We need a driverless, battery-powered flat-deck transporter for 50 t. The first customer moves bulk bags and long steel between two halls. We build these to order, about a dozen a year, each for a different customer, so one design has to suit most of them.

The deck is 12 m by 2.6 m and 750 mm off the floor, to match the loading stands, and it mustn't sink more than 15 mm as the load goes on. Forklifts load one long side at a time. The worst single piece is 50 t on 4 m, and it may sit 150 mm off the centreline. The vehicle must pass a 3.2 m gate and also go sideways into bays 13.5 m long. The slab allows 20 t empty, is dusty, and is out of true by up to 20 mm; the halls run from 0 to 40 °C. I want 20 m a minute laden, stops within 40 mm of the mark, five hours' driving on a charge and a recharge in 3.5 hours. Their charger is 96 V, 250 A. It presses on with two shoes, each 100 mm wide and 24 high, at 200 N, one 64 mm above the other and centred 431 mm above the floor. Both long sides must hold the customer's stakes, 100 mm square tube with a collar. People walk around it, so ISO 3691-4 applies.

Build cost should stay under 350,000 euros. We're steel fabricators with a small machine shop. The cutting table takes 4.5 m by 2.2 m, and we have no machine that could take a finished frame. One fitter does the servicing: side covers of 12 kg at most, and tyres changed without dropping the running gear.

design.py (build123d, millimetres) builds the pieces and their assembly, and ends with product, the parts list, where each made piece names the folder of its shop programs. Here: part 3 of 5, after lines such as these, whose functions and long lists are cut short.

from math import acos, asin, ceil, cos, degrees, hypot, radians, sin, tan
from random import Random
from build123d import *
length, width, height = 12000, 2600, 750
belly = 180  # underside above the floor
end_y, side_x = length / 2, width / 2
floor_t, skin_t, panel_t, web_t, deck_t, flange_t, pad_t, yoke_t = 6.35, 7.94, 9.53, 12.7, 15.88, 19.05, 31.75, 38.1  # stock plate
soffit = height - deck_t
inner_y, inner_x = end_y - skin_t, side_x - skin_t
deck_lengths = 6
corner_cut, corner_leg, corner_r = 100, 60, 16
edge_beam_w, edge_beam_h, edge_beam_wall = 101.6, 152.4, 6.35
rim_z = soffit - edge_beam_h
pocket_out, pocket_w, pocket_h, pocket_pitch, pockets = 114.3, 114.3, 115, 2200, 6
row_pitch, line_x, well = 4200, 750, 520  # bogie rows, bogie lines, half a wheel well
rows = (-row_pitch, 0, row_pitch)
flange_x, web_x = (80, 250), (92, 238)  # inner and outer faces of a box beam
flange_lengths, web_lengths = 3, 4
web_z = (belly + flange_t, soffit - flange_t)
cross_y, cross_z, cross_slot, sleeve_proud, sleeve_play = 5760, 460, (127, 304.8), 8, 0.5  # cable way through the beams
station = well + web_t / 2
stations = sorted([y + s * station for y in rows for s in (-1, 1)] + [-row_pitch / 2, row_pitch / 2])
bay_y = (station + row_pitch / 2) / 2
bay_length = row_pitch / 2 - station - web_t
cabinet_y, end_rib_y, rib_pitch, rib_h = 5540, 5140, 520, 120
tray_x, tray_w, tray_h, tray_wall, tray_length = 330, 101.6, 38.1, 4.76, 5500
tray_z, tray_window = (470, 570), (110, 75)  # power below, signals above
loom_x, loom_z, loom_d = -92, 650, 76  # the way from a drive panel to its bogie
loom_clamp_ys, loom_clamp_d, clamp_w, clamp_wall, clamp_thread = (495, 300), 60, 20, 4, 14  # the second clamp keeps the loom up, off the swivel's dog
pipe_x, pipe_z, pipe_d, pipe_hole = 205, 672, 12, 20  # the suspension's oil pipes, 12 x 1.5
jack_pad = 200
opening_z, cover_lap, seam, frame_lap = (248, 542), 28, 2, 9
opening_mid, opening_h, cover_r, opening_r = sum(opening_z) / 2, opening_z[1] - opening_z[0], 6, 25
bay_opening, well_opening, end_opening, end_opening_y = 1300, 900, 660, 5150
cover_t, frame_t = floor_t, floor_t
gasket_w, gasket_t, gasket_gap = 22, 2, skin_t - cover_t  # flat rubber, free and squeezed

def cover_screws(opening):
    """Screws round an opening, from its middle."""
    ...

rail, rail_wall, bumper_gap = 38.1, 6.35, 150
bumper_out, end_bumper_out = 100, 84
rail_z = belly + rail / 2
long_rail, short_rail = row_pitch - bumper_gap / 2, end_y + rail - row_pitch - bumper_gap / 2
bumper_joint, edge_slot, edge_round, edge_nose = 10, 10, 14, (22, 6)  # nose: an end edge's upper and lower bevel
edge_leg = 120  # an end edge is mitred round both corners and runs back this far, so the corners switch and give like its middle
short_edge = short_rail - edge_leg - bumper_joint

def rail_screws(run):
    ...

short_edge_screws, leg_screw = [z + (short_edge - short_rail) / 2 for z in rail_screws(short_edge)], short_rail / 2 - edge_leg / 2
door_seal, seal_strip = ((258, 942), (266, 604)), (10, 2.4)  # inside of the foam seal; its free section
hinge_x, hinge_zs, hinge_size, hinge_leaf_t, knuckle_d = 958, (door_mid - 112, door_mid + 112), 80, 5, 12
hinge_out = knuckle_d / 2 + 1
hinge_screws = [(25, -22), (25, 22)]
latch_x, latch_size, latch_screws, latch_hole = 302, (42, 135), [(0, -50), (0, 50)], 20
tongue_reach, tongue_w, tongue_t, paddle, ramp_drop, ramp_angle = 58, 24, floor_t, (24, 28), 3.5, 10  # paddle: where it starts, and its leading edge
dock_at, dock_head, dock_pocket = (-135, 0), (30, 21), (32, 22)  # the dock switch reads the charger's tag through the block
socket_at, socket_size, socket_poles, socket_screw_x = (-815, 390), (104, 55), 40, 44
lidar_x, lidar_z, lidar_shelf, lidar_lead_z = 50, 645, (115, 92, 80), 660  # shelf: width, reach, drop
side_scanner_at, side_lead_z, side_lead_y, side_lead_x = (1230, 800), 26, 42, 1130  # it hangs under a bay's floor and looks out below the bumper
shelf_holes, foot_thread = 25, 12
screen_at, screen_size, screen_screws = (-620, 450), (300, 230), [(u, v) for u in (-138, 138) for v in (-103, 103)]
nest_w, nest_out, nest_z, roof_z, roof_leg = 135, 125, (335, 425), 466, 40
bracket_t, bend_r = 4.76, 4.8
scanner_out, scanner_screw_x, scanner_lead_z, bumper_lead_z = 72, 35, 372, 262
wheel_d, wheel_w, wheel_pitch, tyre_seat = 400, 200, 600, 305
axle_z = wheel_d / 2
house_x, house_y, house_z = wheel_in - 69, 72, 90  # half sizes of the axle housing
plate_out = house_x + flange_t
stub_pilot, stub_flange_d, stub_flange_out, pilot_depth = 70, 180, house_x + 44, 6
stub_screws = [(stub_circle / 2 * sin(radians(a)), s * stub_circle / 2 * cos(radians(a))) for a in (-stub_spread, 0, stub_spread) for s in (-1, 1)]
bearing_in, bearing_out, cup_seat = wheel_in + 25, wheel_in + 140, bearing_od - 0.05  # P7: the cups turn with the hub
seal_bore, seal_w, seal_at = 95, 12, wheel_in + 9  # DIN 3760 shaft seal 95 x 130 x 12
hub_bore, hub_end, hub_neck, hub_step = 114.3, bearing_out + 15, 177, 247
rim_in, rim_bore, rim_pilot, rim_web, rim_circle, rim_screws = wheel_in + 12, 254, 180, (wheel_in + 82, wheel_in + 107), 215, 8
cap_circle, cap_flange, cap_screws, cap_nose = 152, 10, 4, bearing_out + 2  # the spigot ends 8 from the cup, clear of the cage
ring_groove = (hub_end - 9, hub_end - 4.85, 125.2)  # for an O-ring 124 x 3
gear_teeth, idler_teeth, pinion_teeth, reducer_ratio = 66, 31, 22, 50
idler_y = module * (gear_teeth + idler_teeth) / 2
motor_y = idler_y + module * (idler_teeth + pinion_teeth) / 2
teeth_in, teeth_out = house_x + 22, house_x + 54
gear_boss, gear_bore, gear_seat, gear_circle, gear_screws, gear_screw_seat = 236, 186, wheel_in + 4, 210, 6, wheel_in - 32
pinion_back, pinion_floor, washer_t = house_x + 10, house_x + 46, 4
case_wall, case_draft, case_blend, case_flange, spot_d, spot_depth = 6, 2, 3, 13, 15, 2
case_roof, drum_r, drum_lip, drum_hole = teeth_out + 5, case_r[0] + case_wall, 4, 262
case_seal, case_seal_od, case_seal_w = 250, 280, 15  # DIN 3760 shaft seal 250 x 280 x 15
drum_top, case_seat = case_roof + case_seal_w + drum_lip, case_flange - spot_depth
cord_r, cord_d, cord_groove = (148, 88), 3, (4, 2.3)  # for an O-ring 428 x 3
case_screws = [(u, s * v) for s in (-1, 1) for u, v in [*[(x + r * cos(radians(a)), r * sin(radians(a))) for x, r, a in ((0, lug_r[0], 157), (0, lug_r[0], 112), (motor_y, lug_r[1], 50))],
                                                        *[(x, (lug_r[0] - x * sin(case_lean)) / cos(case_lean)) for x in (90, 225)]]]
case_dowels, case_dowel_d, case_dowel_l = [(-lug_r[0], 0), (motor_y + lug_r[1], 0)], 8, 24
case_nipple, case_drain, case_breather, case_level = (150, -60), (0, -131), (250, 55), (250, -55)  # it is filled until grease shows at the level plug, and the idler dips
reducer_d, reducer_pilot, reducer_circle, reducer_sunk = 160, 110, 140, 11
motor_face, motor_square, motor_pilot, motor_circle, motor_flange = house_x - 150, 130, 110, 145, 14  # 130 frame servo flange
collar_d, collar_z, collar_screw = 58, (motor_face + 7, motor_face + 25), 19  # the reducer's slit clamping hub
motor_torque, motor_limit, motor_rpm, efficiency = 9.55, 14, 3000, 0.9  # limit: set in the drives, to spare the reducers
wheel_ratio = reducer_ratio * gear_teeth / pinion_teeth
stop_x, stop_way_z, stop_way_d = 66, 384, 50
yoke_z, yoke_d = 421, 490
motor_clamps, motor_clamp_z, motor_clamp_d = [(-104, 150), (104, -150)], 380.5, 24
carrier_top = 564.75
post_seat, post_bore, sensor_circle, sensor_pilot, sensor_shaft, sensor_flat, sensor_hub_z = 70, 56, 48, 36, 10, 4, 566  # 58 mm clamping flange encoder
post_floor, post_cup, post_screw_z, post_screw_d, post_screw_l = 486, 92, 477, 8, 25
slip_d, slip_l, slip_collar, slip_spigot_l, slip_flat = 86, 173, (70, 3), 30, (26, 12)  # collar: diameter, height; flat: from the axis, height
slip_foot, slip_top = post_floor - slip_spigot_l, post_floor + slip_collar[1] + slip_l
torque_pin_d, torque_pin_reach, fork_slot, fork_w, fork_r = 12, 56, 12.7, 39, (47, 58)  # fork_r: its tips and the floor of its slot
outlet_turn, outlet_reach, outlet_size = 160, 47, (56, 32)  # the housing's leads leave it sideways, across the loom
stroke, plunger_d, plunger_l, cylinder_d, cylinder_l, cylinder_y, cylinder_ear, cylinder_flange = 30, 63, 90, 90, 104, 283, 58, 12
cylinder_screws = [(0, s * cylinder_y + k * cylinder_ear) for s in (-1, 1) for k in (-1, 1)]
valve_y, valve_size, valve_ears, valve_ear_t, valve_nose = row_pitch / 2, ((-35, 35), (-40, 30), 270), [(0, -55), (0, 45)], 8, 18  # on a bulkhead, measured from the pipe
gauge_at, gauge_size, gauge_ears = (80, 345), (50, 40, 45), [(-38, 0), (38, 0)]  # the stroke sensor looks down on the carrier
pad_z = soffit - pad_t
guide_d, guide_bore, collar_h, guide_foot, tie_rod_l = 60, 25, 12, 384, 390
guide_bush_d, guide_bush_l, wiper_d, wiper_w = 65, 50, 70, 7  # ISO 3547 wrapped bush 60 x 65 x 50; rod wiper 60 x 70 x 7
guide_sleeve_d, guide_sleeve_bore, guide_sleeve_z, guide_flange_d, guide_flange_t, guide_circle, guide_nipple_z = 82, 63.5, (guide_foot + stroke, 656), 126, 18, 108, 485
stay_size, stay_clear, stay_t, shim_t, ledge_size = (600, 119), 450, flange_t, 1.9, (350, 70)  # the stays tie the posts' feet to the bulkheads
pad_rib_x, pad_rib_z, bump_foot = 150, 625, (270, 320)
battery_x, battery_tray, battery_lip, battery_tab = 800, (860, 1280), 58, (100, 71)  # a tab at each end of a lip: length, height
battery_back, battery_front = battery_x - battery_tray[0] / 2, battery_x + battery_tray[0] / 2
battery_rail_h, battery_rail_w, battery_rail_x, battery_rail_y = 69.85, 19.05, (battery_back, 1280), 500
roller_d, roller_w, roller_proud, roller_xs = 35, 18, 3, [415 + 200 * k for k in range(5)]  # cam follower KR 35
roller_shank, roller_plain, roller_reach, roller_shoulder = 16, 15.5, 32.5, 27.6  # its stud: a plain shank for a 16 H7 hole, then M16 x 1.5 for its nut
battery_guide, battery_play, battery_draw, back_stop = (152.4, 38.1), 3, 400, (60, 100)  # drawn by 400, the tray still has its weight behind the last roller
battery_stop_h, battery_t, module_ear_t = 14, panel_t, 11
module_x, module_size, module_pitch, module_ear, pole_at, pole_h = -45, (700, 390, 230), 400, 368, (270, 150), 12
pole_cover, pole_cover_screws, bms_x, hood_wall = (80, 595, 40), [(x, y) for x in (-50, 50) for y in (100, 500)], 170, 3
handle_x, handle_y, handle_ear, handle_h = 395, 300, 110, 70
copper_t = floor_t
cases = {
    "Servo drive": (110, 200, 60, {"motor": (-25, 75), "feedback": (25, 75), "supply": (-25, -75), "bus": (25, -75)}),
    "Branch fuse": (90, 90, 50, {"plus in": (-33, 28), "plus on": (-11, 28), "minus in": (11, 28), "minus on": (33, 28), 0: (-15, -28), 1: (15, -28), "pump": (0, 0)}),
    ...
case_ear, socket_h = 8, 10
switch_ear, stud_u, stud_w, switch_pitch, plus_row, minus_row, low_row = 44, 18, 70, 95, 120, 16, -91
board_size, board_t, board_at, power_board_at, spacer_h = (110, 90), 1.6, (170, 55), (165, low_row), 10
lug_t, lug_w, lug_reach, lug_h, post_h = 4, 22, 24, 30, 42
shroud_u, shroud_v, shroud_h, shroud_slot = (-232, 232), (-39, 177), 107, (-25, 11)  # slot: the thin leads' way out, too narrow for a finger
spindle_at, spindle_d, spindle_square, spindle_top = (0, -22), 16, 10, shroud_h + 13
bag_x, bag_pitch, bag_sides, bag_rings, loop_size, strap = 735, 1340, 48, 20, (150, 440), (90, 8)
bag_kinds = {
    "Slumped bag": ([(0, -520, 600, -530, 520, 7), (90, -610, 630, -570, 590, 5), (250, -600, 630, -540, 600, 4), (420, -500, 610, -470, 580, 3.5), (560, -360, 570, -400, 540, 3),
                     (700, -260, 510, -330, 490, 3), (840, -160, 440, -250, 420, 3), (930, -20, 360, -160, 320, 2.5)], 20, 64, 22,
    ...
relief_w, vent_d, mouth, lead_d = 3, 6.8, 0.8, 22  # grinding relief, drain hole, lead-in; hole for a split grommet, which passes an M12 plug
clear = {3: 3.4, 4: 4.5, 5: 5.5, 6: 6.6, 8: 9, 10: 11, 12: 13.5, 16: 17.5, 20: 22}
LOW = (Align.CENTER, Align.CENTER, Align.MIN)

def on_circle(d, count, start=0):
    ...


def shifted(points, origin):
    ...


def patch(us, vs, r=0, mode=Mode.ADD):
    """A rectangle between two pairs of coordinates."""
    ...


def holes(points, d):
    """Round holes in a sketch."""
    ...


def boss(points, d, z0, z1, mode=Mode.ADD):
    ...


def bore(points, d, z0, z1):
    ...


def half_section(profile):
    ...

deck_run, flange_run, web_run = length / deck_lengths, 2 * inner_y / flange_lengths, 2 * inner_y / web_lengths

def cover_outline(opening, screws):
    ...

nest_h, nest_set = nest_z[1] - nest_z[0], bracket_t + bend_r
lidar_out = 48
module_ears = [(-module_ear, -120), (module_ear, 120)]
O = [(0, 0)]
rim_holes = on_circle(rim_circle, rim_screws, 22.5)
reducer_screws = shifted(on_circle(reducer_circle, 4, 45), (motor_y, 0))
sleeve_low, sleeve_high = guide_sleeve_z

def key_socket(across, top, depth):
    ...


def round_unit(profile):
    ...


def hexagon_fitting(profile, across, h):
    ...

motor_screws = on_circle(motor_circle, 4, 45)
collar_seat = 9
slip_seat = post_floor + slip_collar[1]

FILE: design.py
slip_neck, slip_drum, slip_drum_z = 50, 60, (slip_seat + 15, slip_top - 15)


def make_slip_ring_housing():
    """Its torque pin points along +x. Bearings, rings and brushes are left out"""
    with BuildPart() as housing:
        revolve(half_section([(0, slip_seat), (slip_d, slip_seat, 1), (slip_d, slip_top), (0, slip_top)]), Axis.Z)
        with BuildSketch(Plane.XY.offset(slip_top).rotated((0, 0, outlet_turn))):
            patch((0, outlet_reach), (-outlet_size[0] / 2, outlet_size[0] / 2), 4)
        extrude(amount=-outlet_size[1])
        with Locations(Plane((0, 0, carrier_top + web_t / 2), z_dir=(1, 0, 0))):
            add(round_unit([(0, 0), (torque_pin_d, 0), (torque_pin_d, torque_pin_reach, 0.5), (0, torque_pin_reach)]))
        bore(O, slip_neck + 0.1, slip_seat, slip_drum_z[0])
        bore(O, slip_drum + 0.1, slip_drum_z[0] - 0.1, slip_drum_z[1] + 0.1)
    return housing.part


def make_slip_ring_rotor():
    """Its collar stands on the floor of the post's cup, and its leads leave the spigot's end."""
    spigot, (z0, z1) = post_bore - 0.06, slip_drum_z
    with BuildPart() as rotor:
        revolve(half_section([(0, slip_foot), (spigot, slip_foot, 1), (spigot, post_floor), (slip_collar[0], post_floor), (slip_collar[0], slip_seat - 0.1), (slip_neck, slip_seat - 0.1),
                              (slip_neck, z0), (slip_drum, z0), (slip_drum, z1), (0, z1)]), Axis.Z)
        with BuildSketch(Plane.XY.offset(post_screw_z)):  # the sunk flat for the set screw
            patch((slip_flat[0], post_bore), (-post_bore, post_bore))
        extrude(amount=slip_flat[1] / 2, both=True, mode=Mode.SUBTRACT)
    return rotor.part


limit_lead = (14, 9.5)  # it leaves sideways, under the pad's ribs


def make_limit_switch():
    with BuildPart() as switch:
        add(hexagon_fitting([(0, -web_t - 1.5), (18, -web_t - 1.5, 0.8), (18, 14, 1), (0, 14)], 24, 4))
        with Locations(Plane((0, 0, limit_lead[1]), z_dir=(1, 0, 0))):
            Cylinder(3, limit_lead[0], align=LOW)
    return switch.part


def edge_holes(faces, out):
    # The rubber contact profile clips on its slotted aluminium foot over the screws; both are one solid with holes for the key
    for d, depth in ((clear[6], out), (12, out - 5)):
        with BuildSketch(*faces) as slots:
            SlotCenterToCenter(edge_slot, d)
        extrude(slots.sketch, -depth, mode=Mode.SUBTRACT)


def side_edge(y0, y1, screws):
    with BuildPart() as edge:
        with BuildSketch(Plane.XY.offset(y0)) as section:
            patch((0, bumper_out), (-rail / 2, rail / 2))
            fillet(section.vertices().group_by(Axis.X)[-1], edge_round)
        extrude(amount=y1 - y0)
        edge_holes([Plane((bumper_out, 0, z), (0, 0, 1), (1, 0, 0)) for z in screws], bumper_out)
    return edge.part


def make_long_edge():
    return side_edge(bumper_joint - long_rail / 2, long_rail / 2, rail_screws(long_rail))


def make_short_edge():
    return side_edge(-short_rail / 2, short_edge - short_rail / 2, short_edge_screws)


def make_end_edge():
    inside, outside = side_x + rail, side_x + rail + bumper_out
    with BuildPart() as edge:
        with BuildSketch(Plane.XZ):
            patch((-edge_leg, end_bumper_out), (-outside, outside))
        extrude(amount=rail / 2, both=True)
        for face, bevel in zip((0, -1), edge_nose):
            chamfer(edge.faces().sort_by(Axis.Y)[face].edges().filter_by(lambda e: e.center().X > 1 - edge_leg), bevel)
        with BuildSketch(Plane.XZ):
            patch((-edge_leg, 0), (-inside, inside))
        extrude(amount=rail / 2, both=True, mode=Mode.SUBTRACT)
        edge_holes([Plane((end_bumper_out, 0, z), (0, 0, 1), (1, 0, 0)) for z in rail_screws(width)], end_bumper_out)
        edge_holes([Plane((-edge_leg / 2, 0, s * outside), (1, 0, 0), (0, 0, s)) for s in (-1, 1)], bumper_out)
    return edge.part


def sensor_foot(spread, lead_z, lead_y):
    """Two M5 threads underneath, and at the back the gland of a flying lead, whose plug is mated inside the body."""
    with Locations(Plane((0, 0, lead_z), z_dir=(0, 1, 0))):
        Cylinder(7, lead_y, align=LOW)
    bore([(-spread, 0), (spread, 0)], 5, 0, foot_thread)


scanner_lead_y = 62


def make_corner_scanner():
    with BuildPart() as scanner:
        with BuildSketch():
            RectangleRounded(106, 104, 22)
        extrude(amount=nest_h - bracket_t - 4)
        revolve(half_section([(0, 80), (72, 80), (72, 88), (90, 118), (92, 118), (92, 124, 2), (0, 124)]), Axis.Z)
        with Locations((0, -52, 45)):
            Box(44, 3, 26, mode=Mode.SUBTRACT)
        sensor_foot(scanner_screw_x, scanner_lead_z - nest_z[0] - bracket_t, scanner_lead_y)
    return scanner.part


def make_side_scanner():
    with BuildPart() as scanner:
        with BuildSketch():
            RectangleRounded(70, 70, 12)
        extrude(amount=36)
        revolve(half_section([(0, 36), (62, 36), (54, 74, 4), (0, 74)]), Axis.Z)
        sensor_foot(shelf_holes, side_lead_z, side_lead_y)
    return scanner.part


def make_navigation_lidar():
    with BuildPart() as lidar:
        revolve(half_section([(0, 0), (87, 0, 2), (87, 24), (83, 24), (83, 60), (87, 60), (87, 76, 5), (0, 76)]), Axis.Z)
        sensor_foot(shelf_holes, lidar_lead_z - lidar_z, lidar_out - 3)
    return lidar.part


def make_aerial():
    with BuildPart() as aerial:
        revolve(half_section([(0, 0), (30, 0), (30, 10), (12, 28), (8, 48), (3, 50), (3, 175), (0, 175)]), Axis.Z)
    return aerial.part


def panel_device(d, head):
    # A barrel behind z = 0, and a head in front. It is screwed into the plate in place of its own ring nut
    return round_unit([(0, -30), (d - 4, -30), (d - 4, -12), (d, -12, 0.6), (d, 0), *head])


def make_stop_button():
    return panel_device(22, [(44, 0), (44, 22, 3), (24, 22), (24, 40), (40, 44), (40, 54), (28, 60), (0, 61)])


def make_signal_lamp():
    return panel_device(22, [(30, 0), (30, 8), (27, 8), (27, 26), (16, 34), (0, 35)])


def make_reset_button():
    return panel_device(16, [(24, 0), (24, 5, 1), (16, 5), (16, 8, 1), (0, 8)])


def make_dock_switch():
    return panel_device(22, [(dock_head[0], 0), (*dock_head, 1), (0, dock_head[1])])


def make_key_switch():
    return panel_device(22, [(30, 0), (30, 14, 2), (14, 14), (14, 16), (0, 16)])


def make_sounder():
    return panel_device(22, [(45, 0), (45, 24, 3), (20, 24), (12, 18), (0, 18)])


def make_touch_panel():
    with BuildPart() as screen:
        with BuildSketch():
            RectangleRounded(*screen_size, 8)
            holes(screen_screws, clear[5])
        extrude(amount=6)
        with BuildSketch(Plane.XY.offset(6)):
            Rectangle(217, 163)
        extrude(amount=-1, mode=Mode.SUBTRACT)
        with BuildSketch():
            RectangleRounded(screen_size[0] - 46, screen_size[1] - 46, 4)
        extrude(amount=-45)
    return screen.part


poles, pilots = [(-socket_poles / 2, 0), (socket_poles / 2, 0)], [(0, -8), (0, 8)]


def make_charging_socket():
    with BuildPart() as socket:
        with BuildSketch():
            RectangleRounded(*socket_size, 6)
            holes([(-socket_screw_x, 0), (socket_screw_x, 0)], clear[5])
        extrude(amount=5)
        with BuildSketch():
            RectangleRounded(74, 44, 8)
        extrude(amount=16)
        with BuildSketch():
            RectangleRounded(socket_poles + 22, 28, 8)
        extrude(amount=-25)
        bore(poles, 24, 13, 16)
        bore(poles, 11, -25, 16)  # too narrow for a finger
        bore(pilots, 4, -25, 16)
        with Locations((-socket_poles / 2, 22, 5)):  # the plug's key goes in one way round only
            Box(10, 10, 11, align=LOW, mode=Mode.SUBTRACT)
    return socket.part


def make_socket_pole():
    return round_unit([(0, -32), (11, -32), (11, 1), (7, 1), (7, -16), (0, -16)])


def make_pilot_pin():
    return round_unit([(0, -32), (4, -32), (4, -3), (2.5, -3), (2.5, -14), (0, -14)])

def hinge_leaf(way, knuckles):
    """The pin stands on z; the leaf reaches along x, and lies on y = hinge_out."""
    with BuildPart() as leaf:
        with BuildSketch(Plane.XZ.offset(-hinge_out)):
            patch((way * (knuckle_d / 2 + 0.5), way * hinge_size / 2), (-hinge_size / 2, hinge_size / 2), 3)
            for zs in knuckles:
                patch((0, way * knuckle_d), zs)
            holes([(way * u, v) for u, v in hinge_screws], clear[6])
        extrude(amount=hinge_leaf_t)
        for zs in knuckles:
            boss(O, knuckle_d, *zs)
        boss(O, 6, -hinge_size / 2, hinge_size / 2) if way > 0 else bore(O, 6.1, -hinge_size / 2, hinge_size / 2)
    return leaf.part


def make_frame_leaf():
    return hinge_leaf(1, [(-40, -18), (18, 40)])


def make_door_leaf():
    return hinge_leaf(-1, [(-17.9, 17.9)])


tongue_seat = -skin_t - frame_t - 0.1


def make_latch_case():
    with BuildPart() as case:
        with BuildSketch():
            RectangleRounded(*latch_size, 8)
        extrude(amount=10)
        boss(O, latch_hole - 0.4, tongue_seat + 0.2, 0)
        bore(O, 14.1, tongue_seat, 10)
        bore(latch_screws, 5, 0, 8)
    return case.part


def make_latch_handle():
    with BuildPart() as handle:
        with BuildSketch(Plane.XY.offset(10.1)):
            patch((-13, 13), (-60, 40), 8)
        extrude(amount=7)
        boss([(0, 24)], 18, 10.1, 18.5)  # the lock's barrel and keyway
        with Locations((0, 24, 18.5)):
            Box(2, 9, 10, mode=Mode.SUBTRACT)
        boss(O, 14, tongue_seat, 10.1)
        with BuildSketch(Plane.XY.offset(tongue_seat)):
            Rectangle(8, 8)
        extrude(amount=0.3 - tongue_t)
        bore(O, 5, tongue_seat - tongue_t, tongue_seat + 8)
    return handle.part


def cable_clamp(d, drop):
    """A ring round y, held drop away from the face that its stud goes into."""
    with BuildPart() as clamp:
        revolve(half_section([(0, -10), (8, -10, 0.6), (8, drop - d / 2 - 1), (0, drop - d / 2 - 1)]), Axis.Z)
        with BuildSketch():
            RegularPolygon(6.5, 6, major_radius=False)
        extrude(amount=5)
        with BuildSketch(Plane.XZ):
            with Locations((0, drop)):
                Circle(d / 2 + clamp_wall)
            holes([(0, drop)], d)
        extrude(amount=clamp_w / 2, both=True)
    return clamp.part


def make_loom_clamp():
    return cable_clamp(loom_clamp_d, pad_z - loom_z)


def make_motor_clamp():
    return cable_clamp(motor_clamp_d, yoke_z - motor_clamp_z)


def make_door_seal():
    (x0, x1), (z0, z1), (w, t) = *door_seal, seal_strip
    with BuildPart() as seal:
        with BuildSketch():
            patch((x0 - w, x1 + w), (z0 - w, z1 + w), 2 * w)
            patch((x0, x1), (z0, z1), w, Mode.SUBTRACT)
        extrude(amount=-t)
    return seal.part


def cover_gasket(opening):
    with BuildPart() as gasket:
        with BuildSketch():
            cover_outline(opening, cover_screws(opening))
            RectangleRounded(opening + 2 * (cover_lap - gasket_w), opening_h + 2 * (cover_lap - gasket_w), opening_r, mode=Mode.SUBTRACT)
        extrude(amount=gasket_t)
    return gasket.part


def make_bay_gasket():
    return cover_gasket(bay_opening)


def make_end_gasket():
    return cover_gasket(end_opening)


def grommet(hole, way, t, lip):
    rim = hole + 1.4 * lip
    return round_unit([(way, -lip, 0.6), (rim, -lip, 0.6), (rim, 0), (hole, 0), (hole, t), (rim, t), (rim, t + lip, 0.6), (way, t + lip, 0.6)])


def make_loom_grommet():
    return grommet(loom_d, loom_d - 12, web_t, 3)


def make_yoke_grommet():
    return grommet(stop_way_d, stop_way_d - 8, flange_t, 2)


def make_pipe_grommet():
    return grommet(pipe_hole, pipe_d, web_t, 2)


def make_blind_grommet():
    with BuildPart() as plug:
        add(make_pipe_grommet())
        boss(O, pipe_d + 1, 0, 2)
    return plug.part


def make_skin_grommet():
    return grommet(lead_d, 8, skin_t, 2)


def make_floor_grommet():
    return grommet(lead_d, 8, floor_t, 2)


module_poles = [(pole_at[0], s * pole_at[1]) for s in (-1, 1)]
pole_top = module_size[2] + pole_h
hood_threads = [(pole_at[0] + x, s * pole_cover_screws[0][1]) for x, _ in pole_cover_screws[::2] for s in (-1, 1)]


def make_battery_module():
    with BuildPart() as pack:
        with BuildSketch():
            RectangleRounded(*module_size[:2], 12)
        extrude(amount=module_size[2])
        with BuildSketch():
            Rectangle(2 * module_ear + 28, module_size[1] - 60)
            holes(module_ears, clear[8])
        extrude(amount=module_ear_t)
        with BuildSketch(Plane.XY.offset(module_size[2])):
            with Locations((-95, 0)):
                with GridLocations(110, 0, 4, 1):
                    RectangleRounded(90, 330, 10)
        extrude(amount=-3, mode=Mode.SUBTRACT)
        boss(module_poles, 36, module_size[2], pole_top)
        boss([(bms_x, 0)], 20, module_size[2], pole_top)
        bore(hood_threads, 5, module_size[2] - 12, module_size[2])
        bore(module_poles, 12, pole_top - 24, pole_top)
    return pack.part


def make_roller_stud():
    d, shoulder, head = roller_shank, roller_shoulder, roller_w + 1.5
    with BuildPart() as pin:
        revolve(half_section([(0, -roller_reach), (d, -roller_reach, 1), (d, -roller_plain), (d - 0.02, -roller_plain), (d - 0.02, 0), (shoulder, 0), (shoulder, 3.7), (20, 3.7),
                              (20, head - 3.6), (shoulder, head - 3.6), (shoulder, head, 0.5), (0, head)]), Axis.Z)
        key_socket(8, head, 6)
    return pin.part


def make_roller():
    z0, z1, recess = 0.8, roller_w + 0.8, roller_shoulder + 0.2
    return round_unit([(recess, z0), (roller_d, z0, 0.6), (roller_d, z1, 0.6), (recess, z1), (recess, z1 - 3), (20.05, z1 - 3), (20.05, z0 + 3), (recess, z0 + 3)])


def make_tray_handle():
    reach = handle_ear - 25
    with BuildPart() as handle:
        with BuildLine(Plane.YZ) as bow:
            FilletPolyline((-reach, 0), (-reach, handle_h), (reach, handle_h), (reach, 0), radius=25)
        with BuildSketch():
            with Locations((0, -reach)):
                Circle(8)
        sweep(path=bow.line)
        with BuildSketch():
            with Locations(*[(0, s * (handle_ear - 12)) for s in (-1, 1)]):
                SlotCenterToCenter(28, 30, rotation=90)
            holes([(0, -handle_ear), (0, handle_ear)], clear[8])
        extrude(amount=module_ear_t)
    return handle.part


def make_pack_fuse():
    apart = module_pitch - 2 * pole_at[1]
    with BuildPart() as fuse:
        with BuildSketch():
            RectangleRounded(apart + 32, 32, 4)
            holes([(-apart / 2, 0), (apart / 2, 0)], clear[12])
        extrude(amount=copper_t)
        with Locations((0, 0, -8)):
            Box(56, 42, 30, align=LOW)
    return fuse.part


pack_lug_end = 62


def make_pack_lug():
    with BuildPart() as lug:
        with BuildSketch():
            patch((-14, lug_reach + 4), (-14, 14), 8)
            holes(O, clear[12])
        extrude(amount=lug_t)
        with Locations(Plane((lug_reach - 4, 0, lug_w / 2), z_dir=(1, 0, 0))):
            Cylinder(lug_w / 2 - 0.5, pack_lug_end - lug_reach + 4, align=LOW)
    return lug.part


def angle_lug(h):
    with BuildPart() as lug:
        with BuildSketch():
            with Locations((lug_reach / 2, 0)):
                SlotCenterToCenter(lug_reach, lug_w)
            holes(O, clear[8])
        extrude(amount=lug_t)
        boss([(lug_reach, 0)], lug_w - 1, lug_t, h)
    return lug.part


def make_angle_lug():
    return angle_lug(lug_h)


def make_plug_post():
    return angle_lug(post_h)


def ears(reach, w):
    with BuildSketch() as foot:
        RectangleRounded(w, 2 * reach + 14, 5)
        holes([(0, -reach), (0, reach)], clear[5])
    extrude(foot.sketch, 4)


def make_case(name, fins=0):
    w, h, depth, sockets = cases[name]
    with BuildPart() as case:
        ears(h / 2 + case_ear, w)
        with BuildSketch():
            RectangleRounded(w, h, 4)
        extrude(amount=depth)
        if fins:
            with Locations((0, 0 if h > w else h / 8, depth)):
                with GridLocations(10, 0, fins, 1):
                    Box(5, h / 2, 20, mode=Mode.SUBTRACT)
        boss(list(sockets.values()), 12 if len(sockets) > 8 else 18, depth, depth + socket_h)
    return case.part


studs = [(-stud_u, 0), (stud_u, 0)]
coil_socket = (0, 20)


def heavy_terminals():
    ears(switch_ear, 30)
    boss(studs, 18, 0, stud_w)
    bore(studs, 8, stud_w - 16, stud_w)


def make_fuse_holder():
    with BuildPart() as fuse:
        Box(64, 50, 40, align=LOW)
        with Locations((0, 0, 46)):
            Cylinder(12, 2 * stud_u, rotation=(0, 90, 0))
        heavy_terminals()
    return fuse.part


def make_isolator():
    with BuildPart() as isolator:
        Box(70, 70, 56, align=LOW)
        bore([spindle_at], spindle_d + 0.1, 40, 56)
        bore([spindle_at], 22.1, 39.9, 46.1)
        heavy_terminals()
    return isolator.part


def make_isolator_spindle():
    with BuildPart() as spindle:
        revolve(half_section([(0, 40), (22, 40), (22, 46), (spindle_d, 46), (spindle_d, shroud_h + 1), (0, shroud_h + 1)]), Axis.Z)
        with BuildSketch(Plane.XY.offset(shroud_h + 1)):
            Rectangle(spindle_square, spindle_square)
        extrude(amount=spindle_top - shroud_h - 1)
        bore(O, 5, spindle_top - 12, spindle_top)
    return spindle.part


def make_isolator_handle():
    with BuildPart() as handle:
        boss(O, 50, shroud_h + 1, shroud_h + 6)
        with BuildSketch(Plane.XY.offset(shroud_h + 6)):
            RectangleRounded(64, 18, 6)
            holes([(24, 0)], 8)  # for a padlock
        extrude(amount=24)
        with BuildSketch(Plane.XY.offset(shroud_h + 1)):
            Rectangle(spindle_square + 0.1, spindle_square + 0.1)
        extrude(amount=spindle_top - shroud_h - 1, mode=Mode.SUBTRACT)
        bore(O, clear[5], spindle_top, spindle_top + 4)
        bore(O, 10, spindle_top + 4, shroud_h + 30)
    return handle.part


def make_contactor():
    with BuildPart() as contactor:
        boss(O, 66, 0, 60)
        boss([coil_socket], 10, 60, stud_w)
        heavy_terminals()
    return contactor.part


def make_insulator():
    return round_unit([(0, -8), (8, -8, 0.6), (8, 0), (30, 0), (30, 12), (22, 18), (22, stud_w - 18), (30, stud_w - 12), (30, stud_w), (8, stud_w), (8, stud_w - 16), (0, stud_w - 16)])


def bag_ring(rows, f):
    """The row at the fraction f of a bag's height, as points round it."""
    z = f * rows[-1][0]
    a, b = next(pair for pair in zip(rows, rows[1:]) if z <= pair[1][0])
    _, x0, x1, y0, y1, n = [p + (q - p) * (z - a[0]) / (b[0] - a[0]) for p, q in zip(a, b)]
    ways = on_circle(2, bag_sides)
    reach = [(abs(u) ** n + abs(v) ** n) ** (-1 / n) for u, v in ways]
    return [Vector(x0 + x1 + (x1 - x0) * u * r, y0 + y1 + (y1 - y0) * v * r, 2 * z) / 2 for (u, v), r in zip(ways, reach)]


def bag_cloth(rows, ear, pleat, fold):
    # The creased cloth and the loops are drawn as flat facets
    chance, ways, rings = Random(ear + pleat), on_circle(2, bag_sides), []
    pleats = [((-1) ** k * chance.random() ** 2, chance.uniform(0, 7)) for k in range(bag_sides)]
    for j in range(bag_rings + 1):
        f, phase, size = j / bag_rings, chance.uniform(0, 7), (-1) ** j * chance.uniform(0.2, 1)
        rings.append([])
        for k, (p, (u, v), (deep, start)) in enumerate(zip(bag_ring(rows, f), ways, pleats)):
            turn, corner = radians(360 * k / bag_sides), (2 * u * v) ** 4
            out = pleat * deep * f * (0.4 + 0.6 * corner) * (1 + 0.6 * sin(6 * f + start)) + fold * size * max(sin(3 * turn + phase) + 0.4, 0) * min(4 * f, 1 - f * f) / 1.4
            up = ear * corner * f ** 4 + fold * sin(2 * turn + 5 * f) * min(4 * f, 1)
            rings[-1].append(p + Vector(u * out, v * out, up))
    middle = sum(rings[-1], Vector()) / bag_sides
    rings.append([middle + (Vector(p.X, p.Y, middle.Z) - middle) * 0.6 + Vector(0, 0, pleat * deep) for p, (deep, _) in zip(rings[-1], pleats)])
    facets = [rings[0][::-1], *[(rings[-1][k - 1], rings[-1][k], middle + Vector(0, 0, pleat)) for k in range(bag_sides)]]
    for low, high in zip(rings, rings[1:]):
        for k in range(bag_sides):
            facets += [(low[k - 1], low[k], high[k]), (low[k - 1], high[k], high[k - 1])]
    return Solid(Shell([Face(Wire.make_polygon(corners)) for corners in facets]))


def filled_bag(name):
    *cloth, loops = bag_kinds[name]
    with BuildPart() as bag:
        add(bag_cloth(*cloth), clean=False)
        with BuildSketch(*[Pos(at) * Rot(0, 0, turn) * Rot(0, lean, 0) * Plane.XZ.location for at, turn, lean in loops]):
            for inset, mode in ((0, Mode.ADD), (strap[1], Mode.SUBTRACT)):
                Polygon(*[(u * (loop_size[0] / 2 - inset), v * (loop_size[1] / 2 - inset)) for u, v in on_circle(2, bag_sides // 2)], align=None, mode=mode)
        extrude(amount=strap[0] / 2, both=True, clean=False)
    return bag.part


def make_bulk_bag():
    return filled_bag("Bulk bag")


def make_slumped_bag():
    return filled_bag("Slumped bag")


def make_tall_bag():
    return filled_bag("Tall bag")


def make_squat_bag():
    return filled_bag("Squat bag")


def make_leaning_bag():
    return filled_bag("Leaning bag")


def make_board_spacer():
    with BuildPart() as spacer:
        with BuildSketch():
            RegularPolygon(2.75, 6, major_radius=False)
        extrude(amount=spacer_h)
        boss(O, 3, -6, 0)
        bore(O, 3, spacer_h - 7, spacer_h)
    return spacer.part


# ---- Putting it together. Each function places its copies and notes their joins, joints and order.
X, Y, Z = Vector(1, 0, 0), Vector(0, 1, 0), Vector(0, 0, 1)
HALVES = (Location(), Rot(0, 0, 180))  # the left half is the right half turned round
FLIP = Rot(0, 180, 0)
places, bodies = {}, {"frame": []}
joins, joints, stops, couples, drives, wheels, cables, order = [], [], [], [], [], [], [], []


def facing(origin, normal, right):
    return Plane(origin, x_dir=right, z_dir=normal).location


def crosswise(y, t=web_t):
    return facing((0, y + t / 2, 0), -Y, X)


def lengthwise(x, t, way=1, y=0):
    return facing((x + t * (way < 0), y, 0), X * way, Y * way)


def point(place, x=0, y=0, z=0):
    return (place * Pos(x, y, z)).position


def heading(place, v=Z):
    return point(place, *v) - place.position


def xyz(v):
    return [round(c, 4) for c in v]


def fit(piece, place, body="frame"):
    places.setdefault(piece, []).append(place)
    name = f"{piece}-{len(places[piece])}"
    bodies.setdefault(body, []).append(name)
    return name


def put(steps, copies, way, travel):
    steps.append({"put": [copies] if isinstance(copies, str) else list(copies), "from": xyz(way), "travel": travel})
    return copies


def put_by_turns(steps, copies, way, travel):
    """Lengths that butt on each other."""
    for name in copies:
        put(steps, name, way, travel)
    return copies


def put_group(steps, name, inner, *moves):
    steps += [{"group": name, "steps": inner}, {"put": ["@" + name], "path": [xyz(m) for m in moves]}]


def join(kind, copy, *others):
    joins.extend([copy, other, kind] for other in others)


def weld(copy, *others):  # MAG fillet and butt welds
    join("weld", copy, *others)


def splice(lengths):
    for a, b in zip(lengths, lengths[1:]):
        weld(a, b)


def put_spliced(steps, lengths, way, travel):
    """Lengths that are butt welded on the bench, where both sides can be reached, and go in as one."""
    inner = []
    splice(put_by_turns(inner, lengths, way, 100))
    put_group(steps, "run of " + lengths[0], inner, way * travel)
    return lengths


def over(lengths, y0, y1=None, span=2 * inner_y):
    """Those of a run of equal lengths that lie between y0 and y1."""
    step = span / len(lengths)
    return [name for k, name in enumerate(lengths) if k * step - span / 2 < (y0 if y1 is None else y1) and (k + 1) * step - span / 2 > y0]


def screw(steps, piece, place, points, z, body="frame", way=1, path=()):
    """Screws whose heads bear at z, driven against the z of the place, or with it."""
    copies = [fit(piece, place * Pos(u, v, z) * (FLIP if way < 0 else Location()), body) for u, v in points]
    if path:
        return steps.append({"put": copies, "path": [xyz(m) for m in path]})
    return put(steps, copies, heading(place) * way, int(piece.rpartition("x")[2]) + 10)


def hinge(name, on, moves, place, **more):
    joints.append({"name": name, "type": "hinge", "on": on, "moves": moves, "at": xyz(place.position), "axis": xyz(heading(place)), **more})


def fit_box_beam(half, name):
    steps, out = [], heading(half, X)
    flange = lambda z: [fit("Beam flange", half * Pos(sum(flange_x) / 2, (2 * k + 1 - flange_lengths) * inner_y / flange_lengths, z) * Rot(0, 0, 90)) for k in range(flange_lengths)]
    web = lambda x: [fit(piece, half * lengthwise(x, web_t, way)) for piece, way in (("End web", -1), ("Middle web", -1), ("Middle web", 1), ("End web", 1))]
    bottom = put_spliced(steps, flange(belly), Z, 100)
    inner = put_spliced(steps, web(web_x[0]), Z, 600)
    cells = [*stations, web_t / 2 - inner_y, inner_y - web_t / 2]
    diaphragms = put(steps, [fit("Diaphragm", half * crosswise(y)) for y in cells], out, 200)
    outer = put_spliced(steps, web(web_x[1] - web_t), out, 100)
    top = put_spliced(steps, flange(web_z[1]), Z, 100)
    for k, y in ((0, -cross_y), (-1, cross_y)):
        weld(put(steps, fit("Cable sleeve", half * facing((web_x[0] - sleeve_proud, y, cross_z), X, Y)), out, 200), inner[k], outer[k])
    for k, pair in enumerate(zip(inner, outer)):
        ys = [(2 * n / web_lengths - 1) * inner_y for n in (k, k + 1)]
        for copy in pair:
            weld(copy, *over(bottom, *ys), *over(top, *ys))
    for y, copy in zip(cells, diaphragms):
        weld(copy, *over(inner, y), *over(bottom, y))
    put_group(order, name, steps, out * 300)
    return {"inner": inner, "outer": outer, "bottom": bottom, "top": top}


def fit_cross_members(half, beam):
    """Bulkheads, ribs, pads and the edge beam of one half."""
    out = heading(half, X)
    kinds = {y: "Bulkhead" for y in stations} | {y + station: "Panel bulkhead" for y in rows} | {s * valve_y: "Valve bulkhead" for s in (-1, 1)} | {-cabinet_y: "Cabinet wall"}
    walls = {y: fit(piece, half * crosswise(y)) for y, piece in kinds.items()}
    rib_ys = [s * (y + n * rib_pitch / 2) for s in (-1, 1) for y in (bay_y, row_pitch - bay_y) for n in (-1, 1)] + [-end_rib_y, end_rib_y, cabinet_y]
    ribs = {y: fit("Deck rib", half * crosswise(y)) for y in rib_ys}
    put(order, [*walls.values(), *ribs.values()], out, 1200)
    shields = dict(zip(rows, put(order, [fit("Tray shield", half * crosswise(y, 2 * well)) for y in rows], out, 1200)))
    for y, copy in shields.items():
        weld(copy, walls[y - station], walls[y + station], *over(beam["outer"], y - well, y + well))
    edge = put_by_turns(order, [fit("Edge beam", half * facing((inner_x - edge_beam_w / 2, 0, rim_z + edge_beam_h / 2), Y * s, X)) for s in (-1, 1)], out, 200)
    splice(edge)  # the sawn ends are bevelled by hand
    for y, copy in (walls | ribs).items():
        weld(copy, *over(beam["outer"], y), *over(edge, y))
    for y in stations:  # a bulkhead's foot carries the bogies' moment into the bottom flange
        weld(walls[y], *over(beam["bottom"], y))
    pads, bumps = {}, {}
    for y in rows:
        steps = []
        pads[y] = put(steps, fit("Bogie pad", half * facing((line_x, y, soffit), -Z, Y)), Z, 50)
        bumps[y] = put(steps, [fit("Pad rib", half * lengthwise(line_x + s * pad_rib_x - flange_t / 2, flange_t, 1, y)) for s in (-1, 1)], -Z, 150)
        weld(pads[y], *bumps[y])
        for copy in (pads[y], *bumps[y]):
            weld(copy, walls[y - station], walls[y + station])
        put_group(order, "under " + pads[y], steps, Z * 200)
        for turn, s in zip(HALVES, (1, -1)):
            weld(put(order, fit("Stay ledge", half * Pos(line_x, y, guide_foot + shim_t) * turn), -Z, 400), walls[y + s * station])
    return {"walls": walls, "ribs": ribs, "edge": edge, "pads": pads, "bumps": bumps, "shields": shields, "bottom": beam["bottom"]}


def fit_trays(half, part):
    for z in tray_z:
        for s in (-1, 1):
            tray = put(order, fit("Cable tray", half * facing((tray_x, 0, z), Y * s, -X * s)), heading(half, Y * s), 6100)
            weld(tray, *[copy for y, copy in part["walls"].items() if 0 < y * s < tray_length])


SIDE_FACE = lengthwise(side_x, 0)
openings = [("Bay", s * y) for s in (-1, 1) for y in (bay_y, row_pitch - bay_y)] + [("End", s * end_opening_y) for s in (-1, 1)] + [("Well", y) for y in rows]


def fit_framed(piece, place, frames, out):
    """An outer plate gets its frames on the bench, and goes in with them."""
    steps = []
    plate = put(steps, fit(piece, place), out, 50)
    weld(plate, *put(steps, frames, -out, 50))
    put_group(order, "framed " + plate, steps, out * 100)
    return plate


def fit_skin(half, part, ends):
    """Sides, corners, floors and what is welded on outside, for one half; ends: the end plates at its -y and +y."""
    out, walls, bottom = heading(half, X), part["walls"], part["bottom"]
    sides = [(-inner_y, -row_pitch - station, "End side", -1, 0), (station - row_pitch, -station, "Bay side", -1, 0), (station, row_pitch - station, "Bay side", 1, 0), (row_pitch + station, inner_y, "End side", 1, 0)]
    sides = sorted(sides + [(y - station, y + station, "Well side", 1, y) for y in rows])
    frames = {y: fit(f"{kind} frame", half * SIDE_FACE * Pos(y, opening_mid, -skin_t - frame_t)) for kind, y in openings}
    skin = [fit_framed(piece, half * lengthwise(inner_x, skin_t, way, y), [frame for at, frame in frames.items() if y0 < at < y1], out) for y0, y1, piece, way, y in sides]
    skin_at = lambda y0, y1: [copy for copy, side in zip(skin, sides) if side[0] < y1 and side[1] > y0]
    splice(skin)
    for copy, (y0, y1, *_) in zip(skin, sides):
        weld(copy, *over(part["edge"], y0, y1), *[wall for y, wall in walls.items() if y0 - 1 < y < y1 + 1])
    corners, bays = {}, {}
    for s, end, side in zip((-1, 1), ends, (skin[0], skin[-1])):
        place = half * corner_place(s)
        corners[s] = put(order, fit("Corner plate", place), heading(place, -Y), 200)
        weld(corners[s], end, side)
        weld(end, side)
    for y in (bay_y - row_pitch, -bay_y, bay_y, row_pitch - bay_y):
        steps = []
        floor = bays[y] = put(steps, fit("Pump floor" if y == bay_y else "Bay floor", half * Pos(0, y, belly)), Z, 50)
        weld(floor, *[wall for at, wall in walls.items() if abs(at - y) < bay_length], *skin_at(y, y), *over(bottom, y - bay_length / 2, y + bay_length / 2))
        if y == -bay_y:
            weld(floor, *put(steps, [fit(piece, half * place(s)) for piece, place in (("Battery rail", rail_place), ("Battery guide", guide_place)) for s in (-1, 1)], Z, 200))
            weld(floor, *put(steps, [fit("Battery stop", half * lengthwise(battery_back - web_t, web_t, 1, y + s * battery_rail_y) * Pos(0, belly + floor_t, 0)) for s in (-1, 1)], Z, 200))
        put_group(order, "with " + floor, steps, -Z * 150)
    floors = [put(order, fit(piece, half * place), -Z, 50) for piece, place in (("Scanner floor", facing((0, 0, belly + floor_t), -Z, X)), ("End floor", Pos(0, 0, belly)))]
    weld(floors[0], walls[-row_pitch - station], walls[-cabinet_y], skin[0], ends[0], bottom[0])
    weld(floors[1], walls[row_pitch + station], skin[-1], ends[1], bottom[-1])
    ys = [(k - (pockets - 1) / 2) * pocket_pitch for k in range(pockets)]
    for y, copy in zip(ys, put(order, [fit("Stake pocket", half * Pos(side_x + pocket_out / 2, y, height - pocket_h)) for y in ys], out, 100)):
        weld(copy, *skin_at(y, y))
    for floor, y in zip(floors, (stations[0], stations[-1])):  # under the outer bulkheads, where a jack is set from beside the vehicle
        weld(put(order, fit("Jack pad", half * Pos(side_x - jack_pad / 2, y, belly - deck_t)), -Z, 50), walls[y], floor, *skin_at(y - 1, y + 1))
    for s in (-1, 1):
        weld(put(order, fit("Corner gusset", half * Pos(side_x, s * end_y, rail_z) * Rot(0, 0, 135 + 45 * s)), -Z, 100), corners[s])
    part.update(corners=corners, frames=frames, bays=bays, scanner_floor=floors[0])


def corner_place(s):
    """The middle of a chamfer, with -y pointing out."""
    return Pos(side_x - corner_cut / 2, s * (end_y - corner_cut / 2), 0) * Rot(0, 0, 90 + 45 * s)


def rail_place(s):
    return facing((battery_rail_x[0], s * battery_rail_y - bay_y, belly + floor_t + battery_rail_h / 2), X, Y)


guide_y = battery_tray[1] / 2 + battery_play + floor_t


def guide_place(s):
    return facing((battery_rail_x[0], s * guide_y - bay_y, belly + floor_t + battery_guide[0] / 2), X, Z * s)


def side_rail(s, y):
    return facing((side_x + rail / 2, s * y, rail_z), Y * s, X)


END, END_FACE, END_RAIL = Pos(0, -end_y, 0), facing((0, -end_y, 0), -Y, X), facing((0, -end_y - rail / 2, rail_z), X, -Y)


def fit_frame():
    beams = [fit_box_beam(half, name) for half, name in zip(HALVES, ("right beam", "left beam"))]
    order.insert(2, {"put": [fit("Beam tie", crosswise(y)) for y in stations], "from": xyz(-X), "travel": 300})
    for y, tie in zip(stations, order[2]["put"]):
        weld(tie, *over(beams[0]["inner"], y), *over(beams[1]["inner"], -y))
    for k, half in enumerate(HALVES):
        weld(put(order, fit("Slot floor", half * Pos(0, 0, web_z[0])), heading(half, Y), 1300), beams[k]["bottom"][-1], beams[1 - k]["bottom"][0])
    parts = [fit_cross_members(half, beam) for half, beam in zip(HALVES, beams)]
    plates = [("End deck plate", 90), *[("Deck plate", 90)] * (deck_lengths - 2), ("End deck plate", -90)]
    deck = put_spliced(order, [fit(piece, Pos(0, (k + 0.5) * deck_run - end_y, soffit) * Rot(0, 0, turn)) for k, (piece, turn) in enumerate(plates)], Z, 100)  # dressed flush
    for half, beam, part, run in zip(HALVES, beams, parts, (deck, deck[::-1])):
        for y, copy in (part["walls"] | part["ribs"]).items():
            weld(copy, *over(run, y, span=length))
        for y, copy in (*part["pads"].items(), *part["shields"].items()):
            weld(copy, *over(run, y - well, y + well, length))
        for lengths in (beam["top"], part["edge"]):
            for k, copy in enumerate(run):
                weld(copy, *over(lengths, k * deck_run - end_y + 10, (k + 1) * deck_run - end_y - 10))
        fit_trays(half, part)
    ends = [fit_framed(piece, half * END_FACE * Pos(0, 0, -skin_t), [fit("Door frame", half * END_FACE * Pos(0, 0, -skin_t - frame_t))], heading(half, -Y))
            for half, piece in zip(HALVES, ("Front plate", "Rear plate"))]
    for k, end in enumerate(ends):
        weld(end, deck[-k], *[lengths[-(n != k)] for n in (0, 1) for lengths in (beams[n]["outer"], parts[n]["edge"])])
    for half, part, pair in zip(HALVES, parts, (ends, ends[::-1])):
        fit_skin(half, part, pair)
    for half, end in zip(HALVES, ends):
        weld(put(order, fit("End rail", half * END_RAIL), heading(half, -Y), 100), end)
    return parts, deck, ends


def fit_wheel(steps, axle, tag, rocker):
    """The hub with its bearings, seal and gear; over it the gear case; then the rim with its tyre."""
    inner, wheel, out = [], f"wheel {tag}", heading(axle)
    hub = put(inner, fit("Wheel hub", axle, wheel), out, 50)
    for place, way in ((axle * Pos(0, 0, bearing_in), -out), (axle * Pos(0, 0, bearing_out) * FLIP, out)):
        join("press", hub, put(inner, [fit("Bearing cup", place, wheel), fit("Bearing cone", place, rocker)], way, 120)[0])
    join("press", hub, put(inner, fit("Hub seal", axle * Pos(0, 0, seal_at), wheel), -out, 50))
    gear = put(inner, fit("Wheel gear", axle, wheel), -out, 50)
    screw(inner, "Screw M12x60", axle, on_circle(gear_circle, gear_screws), gear_screw_seat, wheel, -1)
    put_group(steps, f"hub {tag}", inner, out * 250)
    put(steps, fit("Locknut", axle * Pos(0, 0, bearing_out), rocker), out, 80)
    inner = []
    put(inner, fit("Hub cap", axle, wheel), out, 50)
    put(inner, fit("Cap O-ring", axle * Pos(0, 0, sum(ring_groove[:2]) / 2), wheel), -out, 30)
    put_group(steps, f"cap {tag}", inner, out * 80)
    screw(steps, "Screw M8x20", axle, on_circle(cap_circle, cap_screws, 45), hub_end + cap_flange, wheel)
    inner = []
    case = put(inner, fit("Gear case", axle, rocker), out, 50)
    join("press", case, put(inner, fit("Case seal", axle * Pos(0, 0, case_roof + case_seal_w) * FLIP, rocker), -out, 80))
    put(inner, fit("Case O-ring", axle * Pos(0, 0, plate_out + cord_groove[1] / 2), rocker), -out, 30)
    put(inner, [fit(piece, axle * Pos(*at, drum_top - spot_depth), rocker) for piece, at in (("Breather", case_breather), ("Case plug", case_level))], out, 20)
    put_group(steps, f"case {tag}", inner, out * 250)
    screw(steps, "Screw M8x25", axle, case_screws, plate_out + case_seat, rocker)
    inner = []
    rim = put(inner, fit("Wheel rim", axle, wheel), out, 50)
    tyre = put(inner, fit("Tyre", axle, wheel), out, 250)
    join("press", rim, tyre)
    put_group(steps, wheel, inner, out * 250)
    screw(steps, "Screw M16x50", axle, rim_holes, rim_web[1], wheel)
    hinge(wheel, rocker, wheel, axle * Pos(0, 0, wheel_pitch / 2))
    wheels.append([wheel, tyre])
    return gear


def fit_drive(steps, axle, tag, rocker):
    """Gear plate with idler, reducer and pinion; stub axle; wheel. The motor follows later."""
    inner, out = [], heading(axle)
    wheel, idler, pinion, rotor = (f"{name} {tag}" for name in ("wheel", "idler", "pinion", "rotor"))
    at_idler, at_motor = axle * Pos(idler_y, 0, 0), axle * Pos(motor_y, 0, 0)
    in_mesh = at_motor * Rot(0, 0, 180 / pinion_teeth)
    plate = put(inner, fit("Gear plate", axle * Pos(0, 0, house_x), rocker), out, 50)
    unit = put(inner, [fit("Reducer", at_motor, rocker), fit("Reducer output", in_mesh, pinion), fit("Reducer input", at_motor, rotor)], -out, 80)
    screw(inner, "Screw M10x25", axle, reducer_screws, plate_out - reducer_sunk, rocker)
    small = put(inner, fit("Pinion", in_mesh, pinion), out, 60)
    put(inner, fit("Pinion washer", at_motor * Pos(0, 0, pinion_floor), pinion), out, 30)
    screw(inner, "Button screw M10x20", at_motor, O, pinion_floor + washer_t, pinion)
    put(inner, fit("Thrust washer", at_idler * Pos(0, 0, plate_out), rocker), out, 60)
    geared = []
    middle = put(geared, fit("Idler", at_idler, idler), out, 50)
    join("press", middle, put(geared, fit("Needle bearing", at_idler * Pos(0, 0, (teeth_in + teeth_out) / 2), idler), -out, 50))
    put_group(inner, idler, geared, out * 60)
    put(inner, fit("Idler pin", at_idler, rocker), out, 80)
    screw(inner, "Screw M20x45", at_idler, O, house_x, rocker, -1)
    put(inner, [fit(piece, axle * Pos(*at, house_x) * FLIP, rocker) for piece, at in (("Grease nipple", case_nipple), ("Case plug", case_drain))], -out, 20)
    join("press", plate, *put(inner, [fit("Case dowel", axle * Pos(u, v, plate_out + case_seat - case_dowel_l), rocker) for u, v in case_dowels], out, 40))
    put_group(steps, f"gears {tag}", inner, out * 300)
    put(steps, fit("Stub axle", axle, rocker), out, 100)
    screw(steps, "Screw M16x65", axle, stub_screws, stub_flange_out, rocker)
    large = fit_wheel(steps, axle, tag, rocker)
    hinge(idler, rocker, idler, at_idler * Pos(0, 0, teeth_in))
    hinge(pinion, rocker, pinion, at_motor * Pos(0, 0, house_x))
    hinge(rotor, rocker, rotor, at_motor * Pos(0, 0, motor_face))
    couples.extend([{"follows": idler, "drive": wheel, "ratio": -gear_teeth / idler_teeth, "between": [middle, large]},
                    {"follows": pinion, "drive": idler, "ratio": -idler_teeth / pinion_teeth, "between": [small, middle]},
                    {"follows": rotor, "drive": pinion, "ratio": reducer_ratio, "between": [unit[2], unit[1]], "unit": True}])
    return unit


wheel_torque, wheel_speed = round(motor_torque * wheel_ratio * efficiency), motor_rpm * 6 / wheel_ratio


def fit_motor(axle, tag, rocker, reducer):
    place = axle * Pos(motor_y, 0, 0)
    motor = [fit("Motor", place, rocker), fit("Motor rotor", place, f"rotor {tag}"), fit("Motor brake", place, rocker), fit("Motor encoder", place, rocker)]
    order.append({"put": motor, "path": [xyz(heading(axle) * -60), xyz(-Z * 300)]})
    screw(order, "Screw M8x30", place, motor_screws, motor_face - motor_flange, rocker, -1, (heading(axle) * -300, -Z * 300))
    put(order, fit("Screw M6x25", place * facing((collar_screw, -collar_seat, sum(collar_z) / 2), -Y, X), f"rotor {tag}"), -Z, 120)
    join("clamp", reducer[2], motor[1])
    join("press", reducer[0], put(order, fit("Reducer plug", place * facing((collar_screw, -motor_square / 2, sum(collar_z) / 2), -Y, X), rocker), -Z, 30))
    drives.append({"joint": f"wheel {tag}", "by": motor[:2], "rated": wheel_torque, "peak": round(motor_limit * wheel_ratio * efficiency), "speed": wheel_speed, "brake": True})


AXLES = [turn * facing((0, 0, axle_z), X, Y) for turn in HALVES]


def fit_guide_sleeve(steps, place, carrier):
    inner = []
    sleeve = put(inner, fit("Guide sleeve", place, carrier), Z, 50)
    for end in (place * Pos(0, 0, sleeve_low), place * Pos(0, 0, sleeve_high) * FLIP):
        for piece, z in (("Guide bush", wiper_w), ("Guide wiper", 0)):
            join("press", sleeve, put(inner, fit(piece, end * Pos(0, 0, z), carrier), -heading(end), 80))
    put(inner, fit("Grease nipple", place * facing((guide_sleeve_d / 2, 0, guide_nipple_z), X, Y), carrier), heading(place, X), 20)
    put_group(steps, "bushed " + sleeve, inner, -Z * 150)
    return sleeve

def fit_cylinders(place, carrier):
    """What hangs under a pad; it goes in before the bogie."""
    pairs = [(fit("Cylinder", place * Pos(0, s * cylinder_y, pad_z)), fit("Plunger", place * Pos(0, s * cylinder_y, carrier_top), carrier)) for s in (-1, 1)]
    for pair in pairs:
        put(order, pair, -Z, 600)
    screw(order, "Screw M10x25", place, cylinder_screws, pad_z - cylinder_flange, way=-1)
    order.append({"put": [fit("Loom clamp", place * Pos(loom_x, y, pad_z) * FLIP) for y in loom_clamp_ys], "path": [xyz(m) for m in (-Z * 120, heading(place, Y) * -120, -Z * 600)]})
    put(order, fit("Stroke sensor", place * Pos(*gauge_at, pad_z)), -Z, 600)
    screw(order, "Screw M5x12", place, shifted(gauge_ears, gauge_at), pad_z - 4, way=-1)
    return [plunger for _, plunger in pairs]
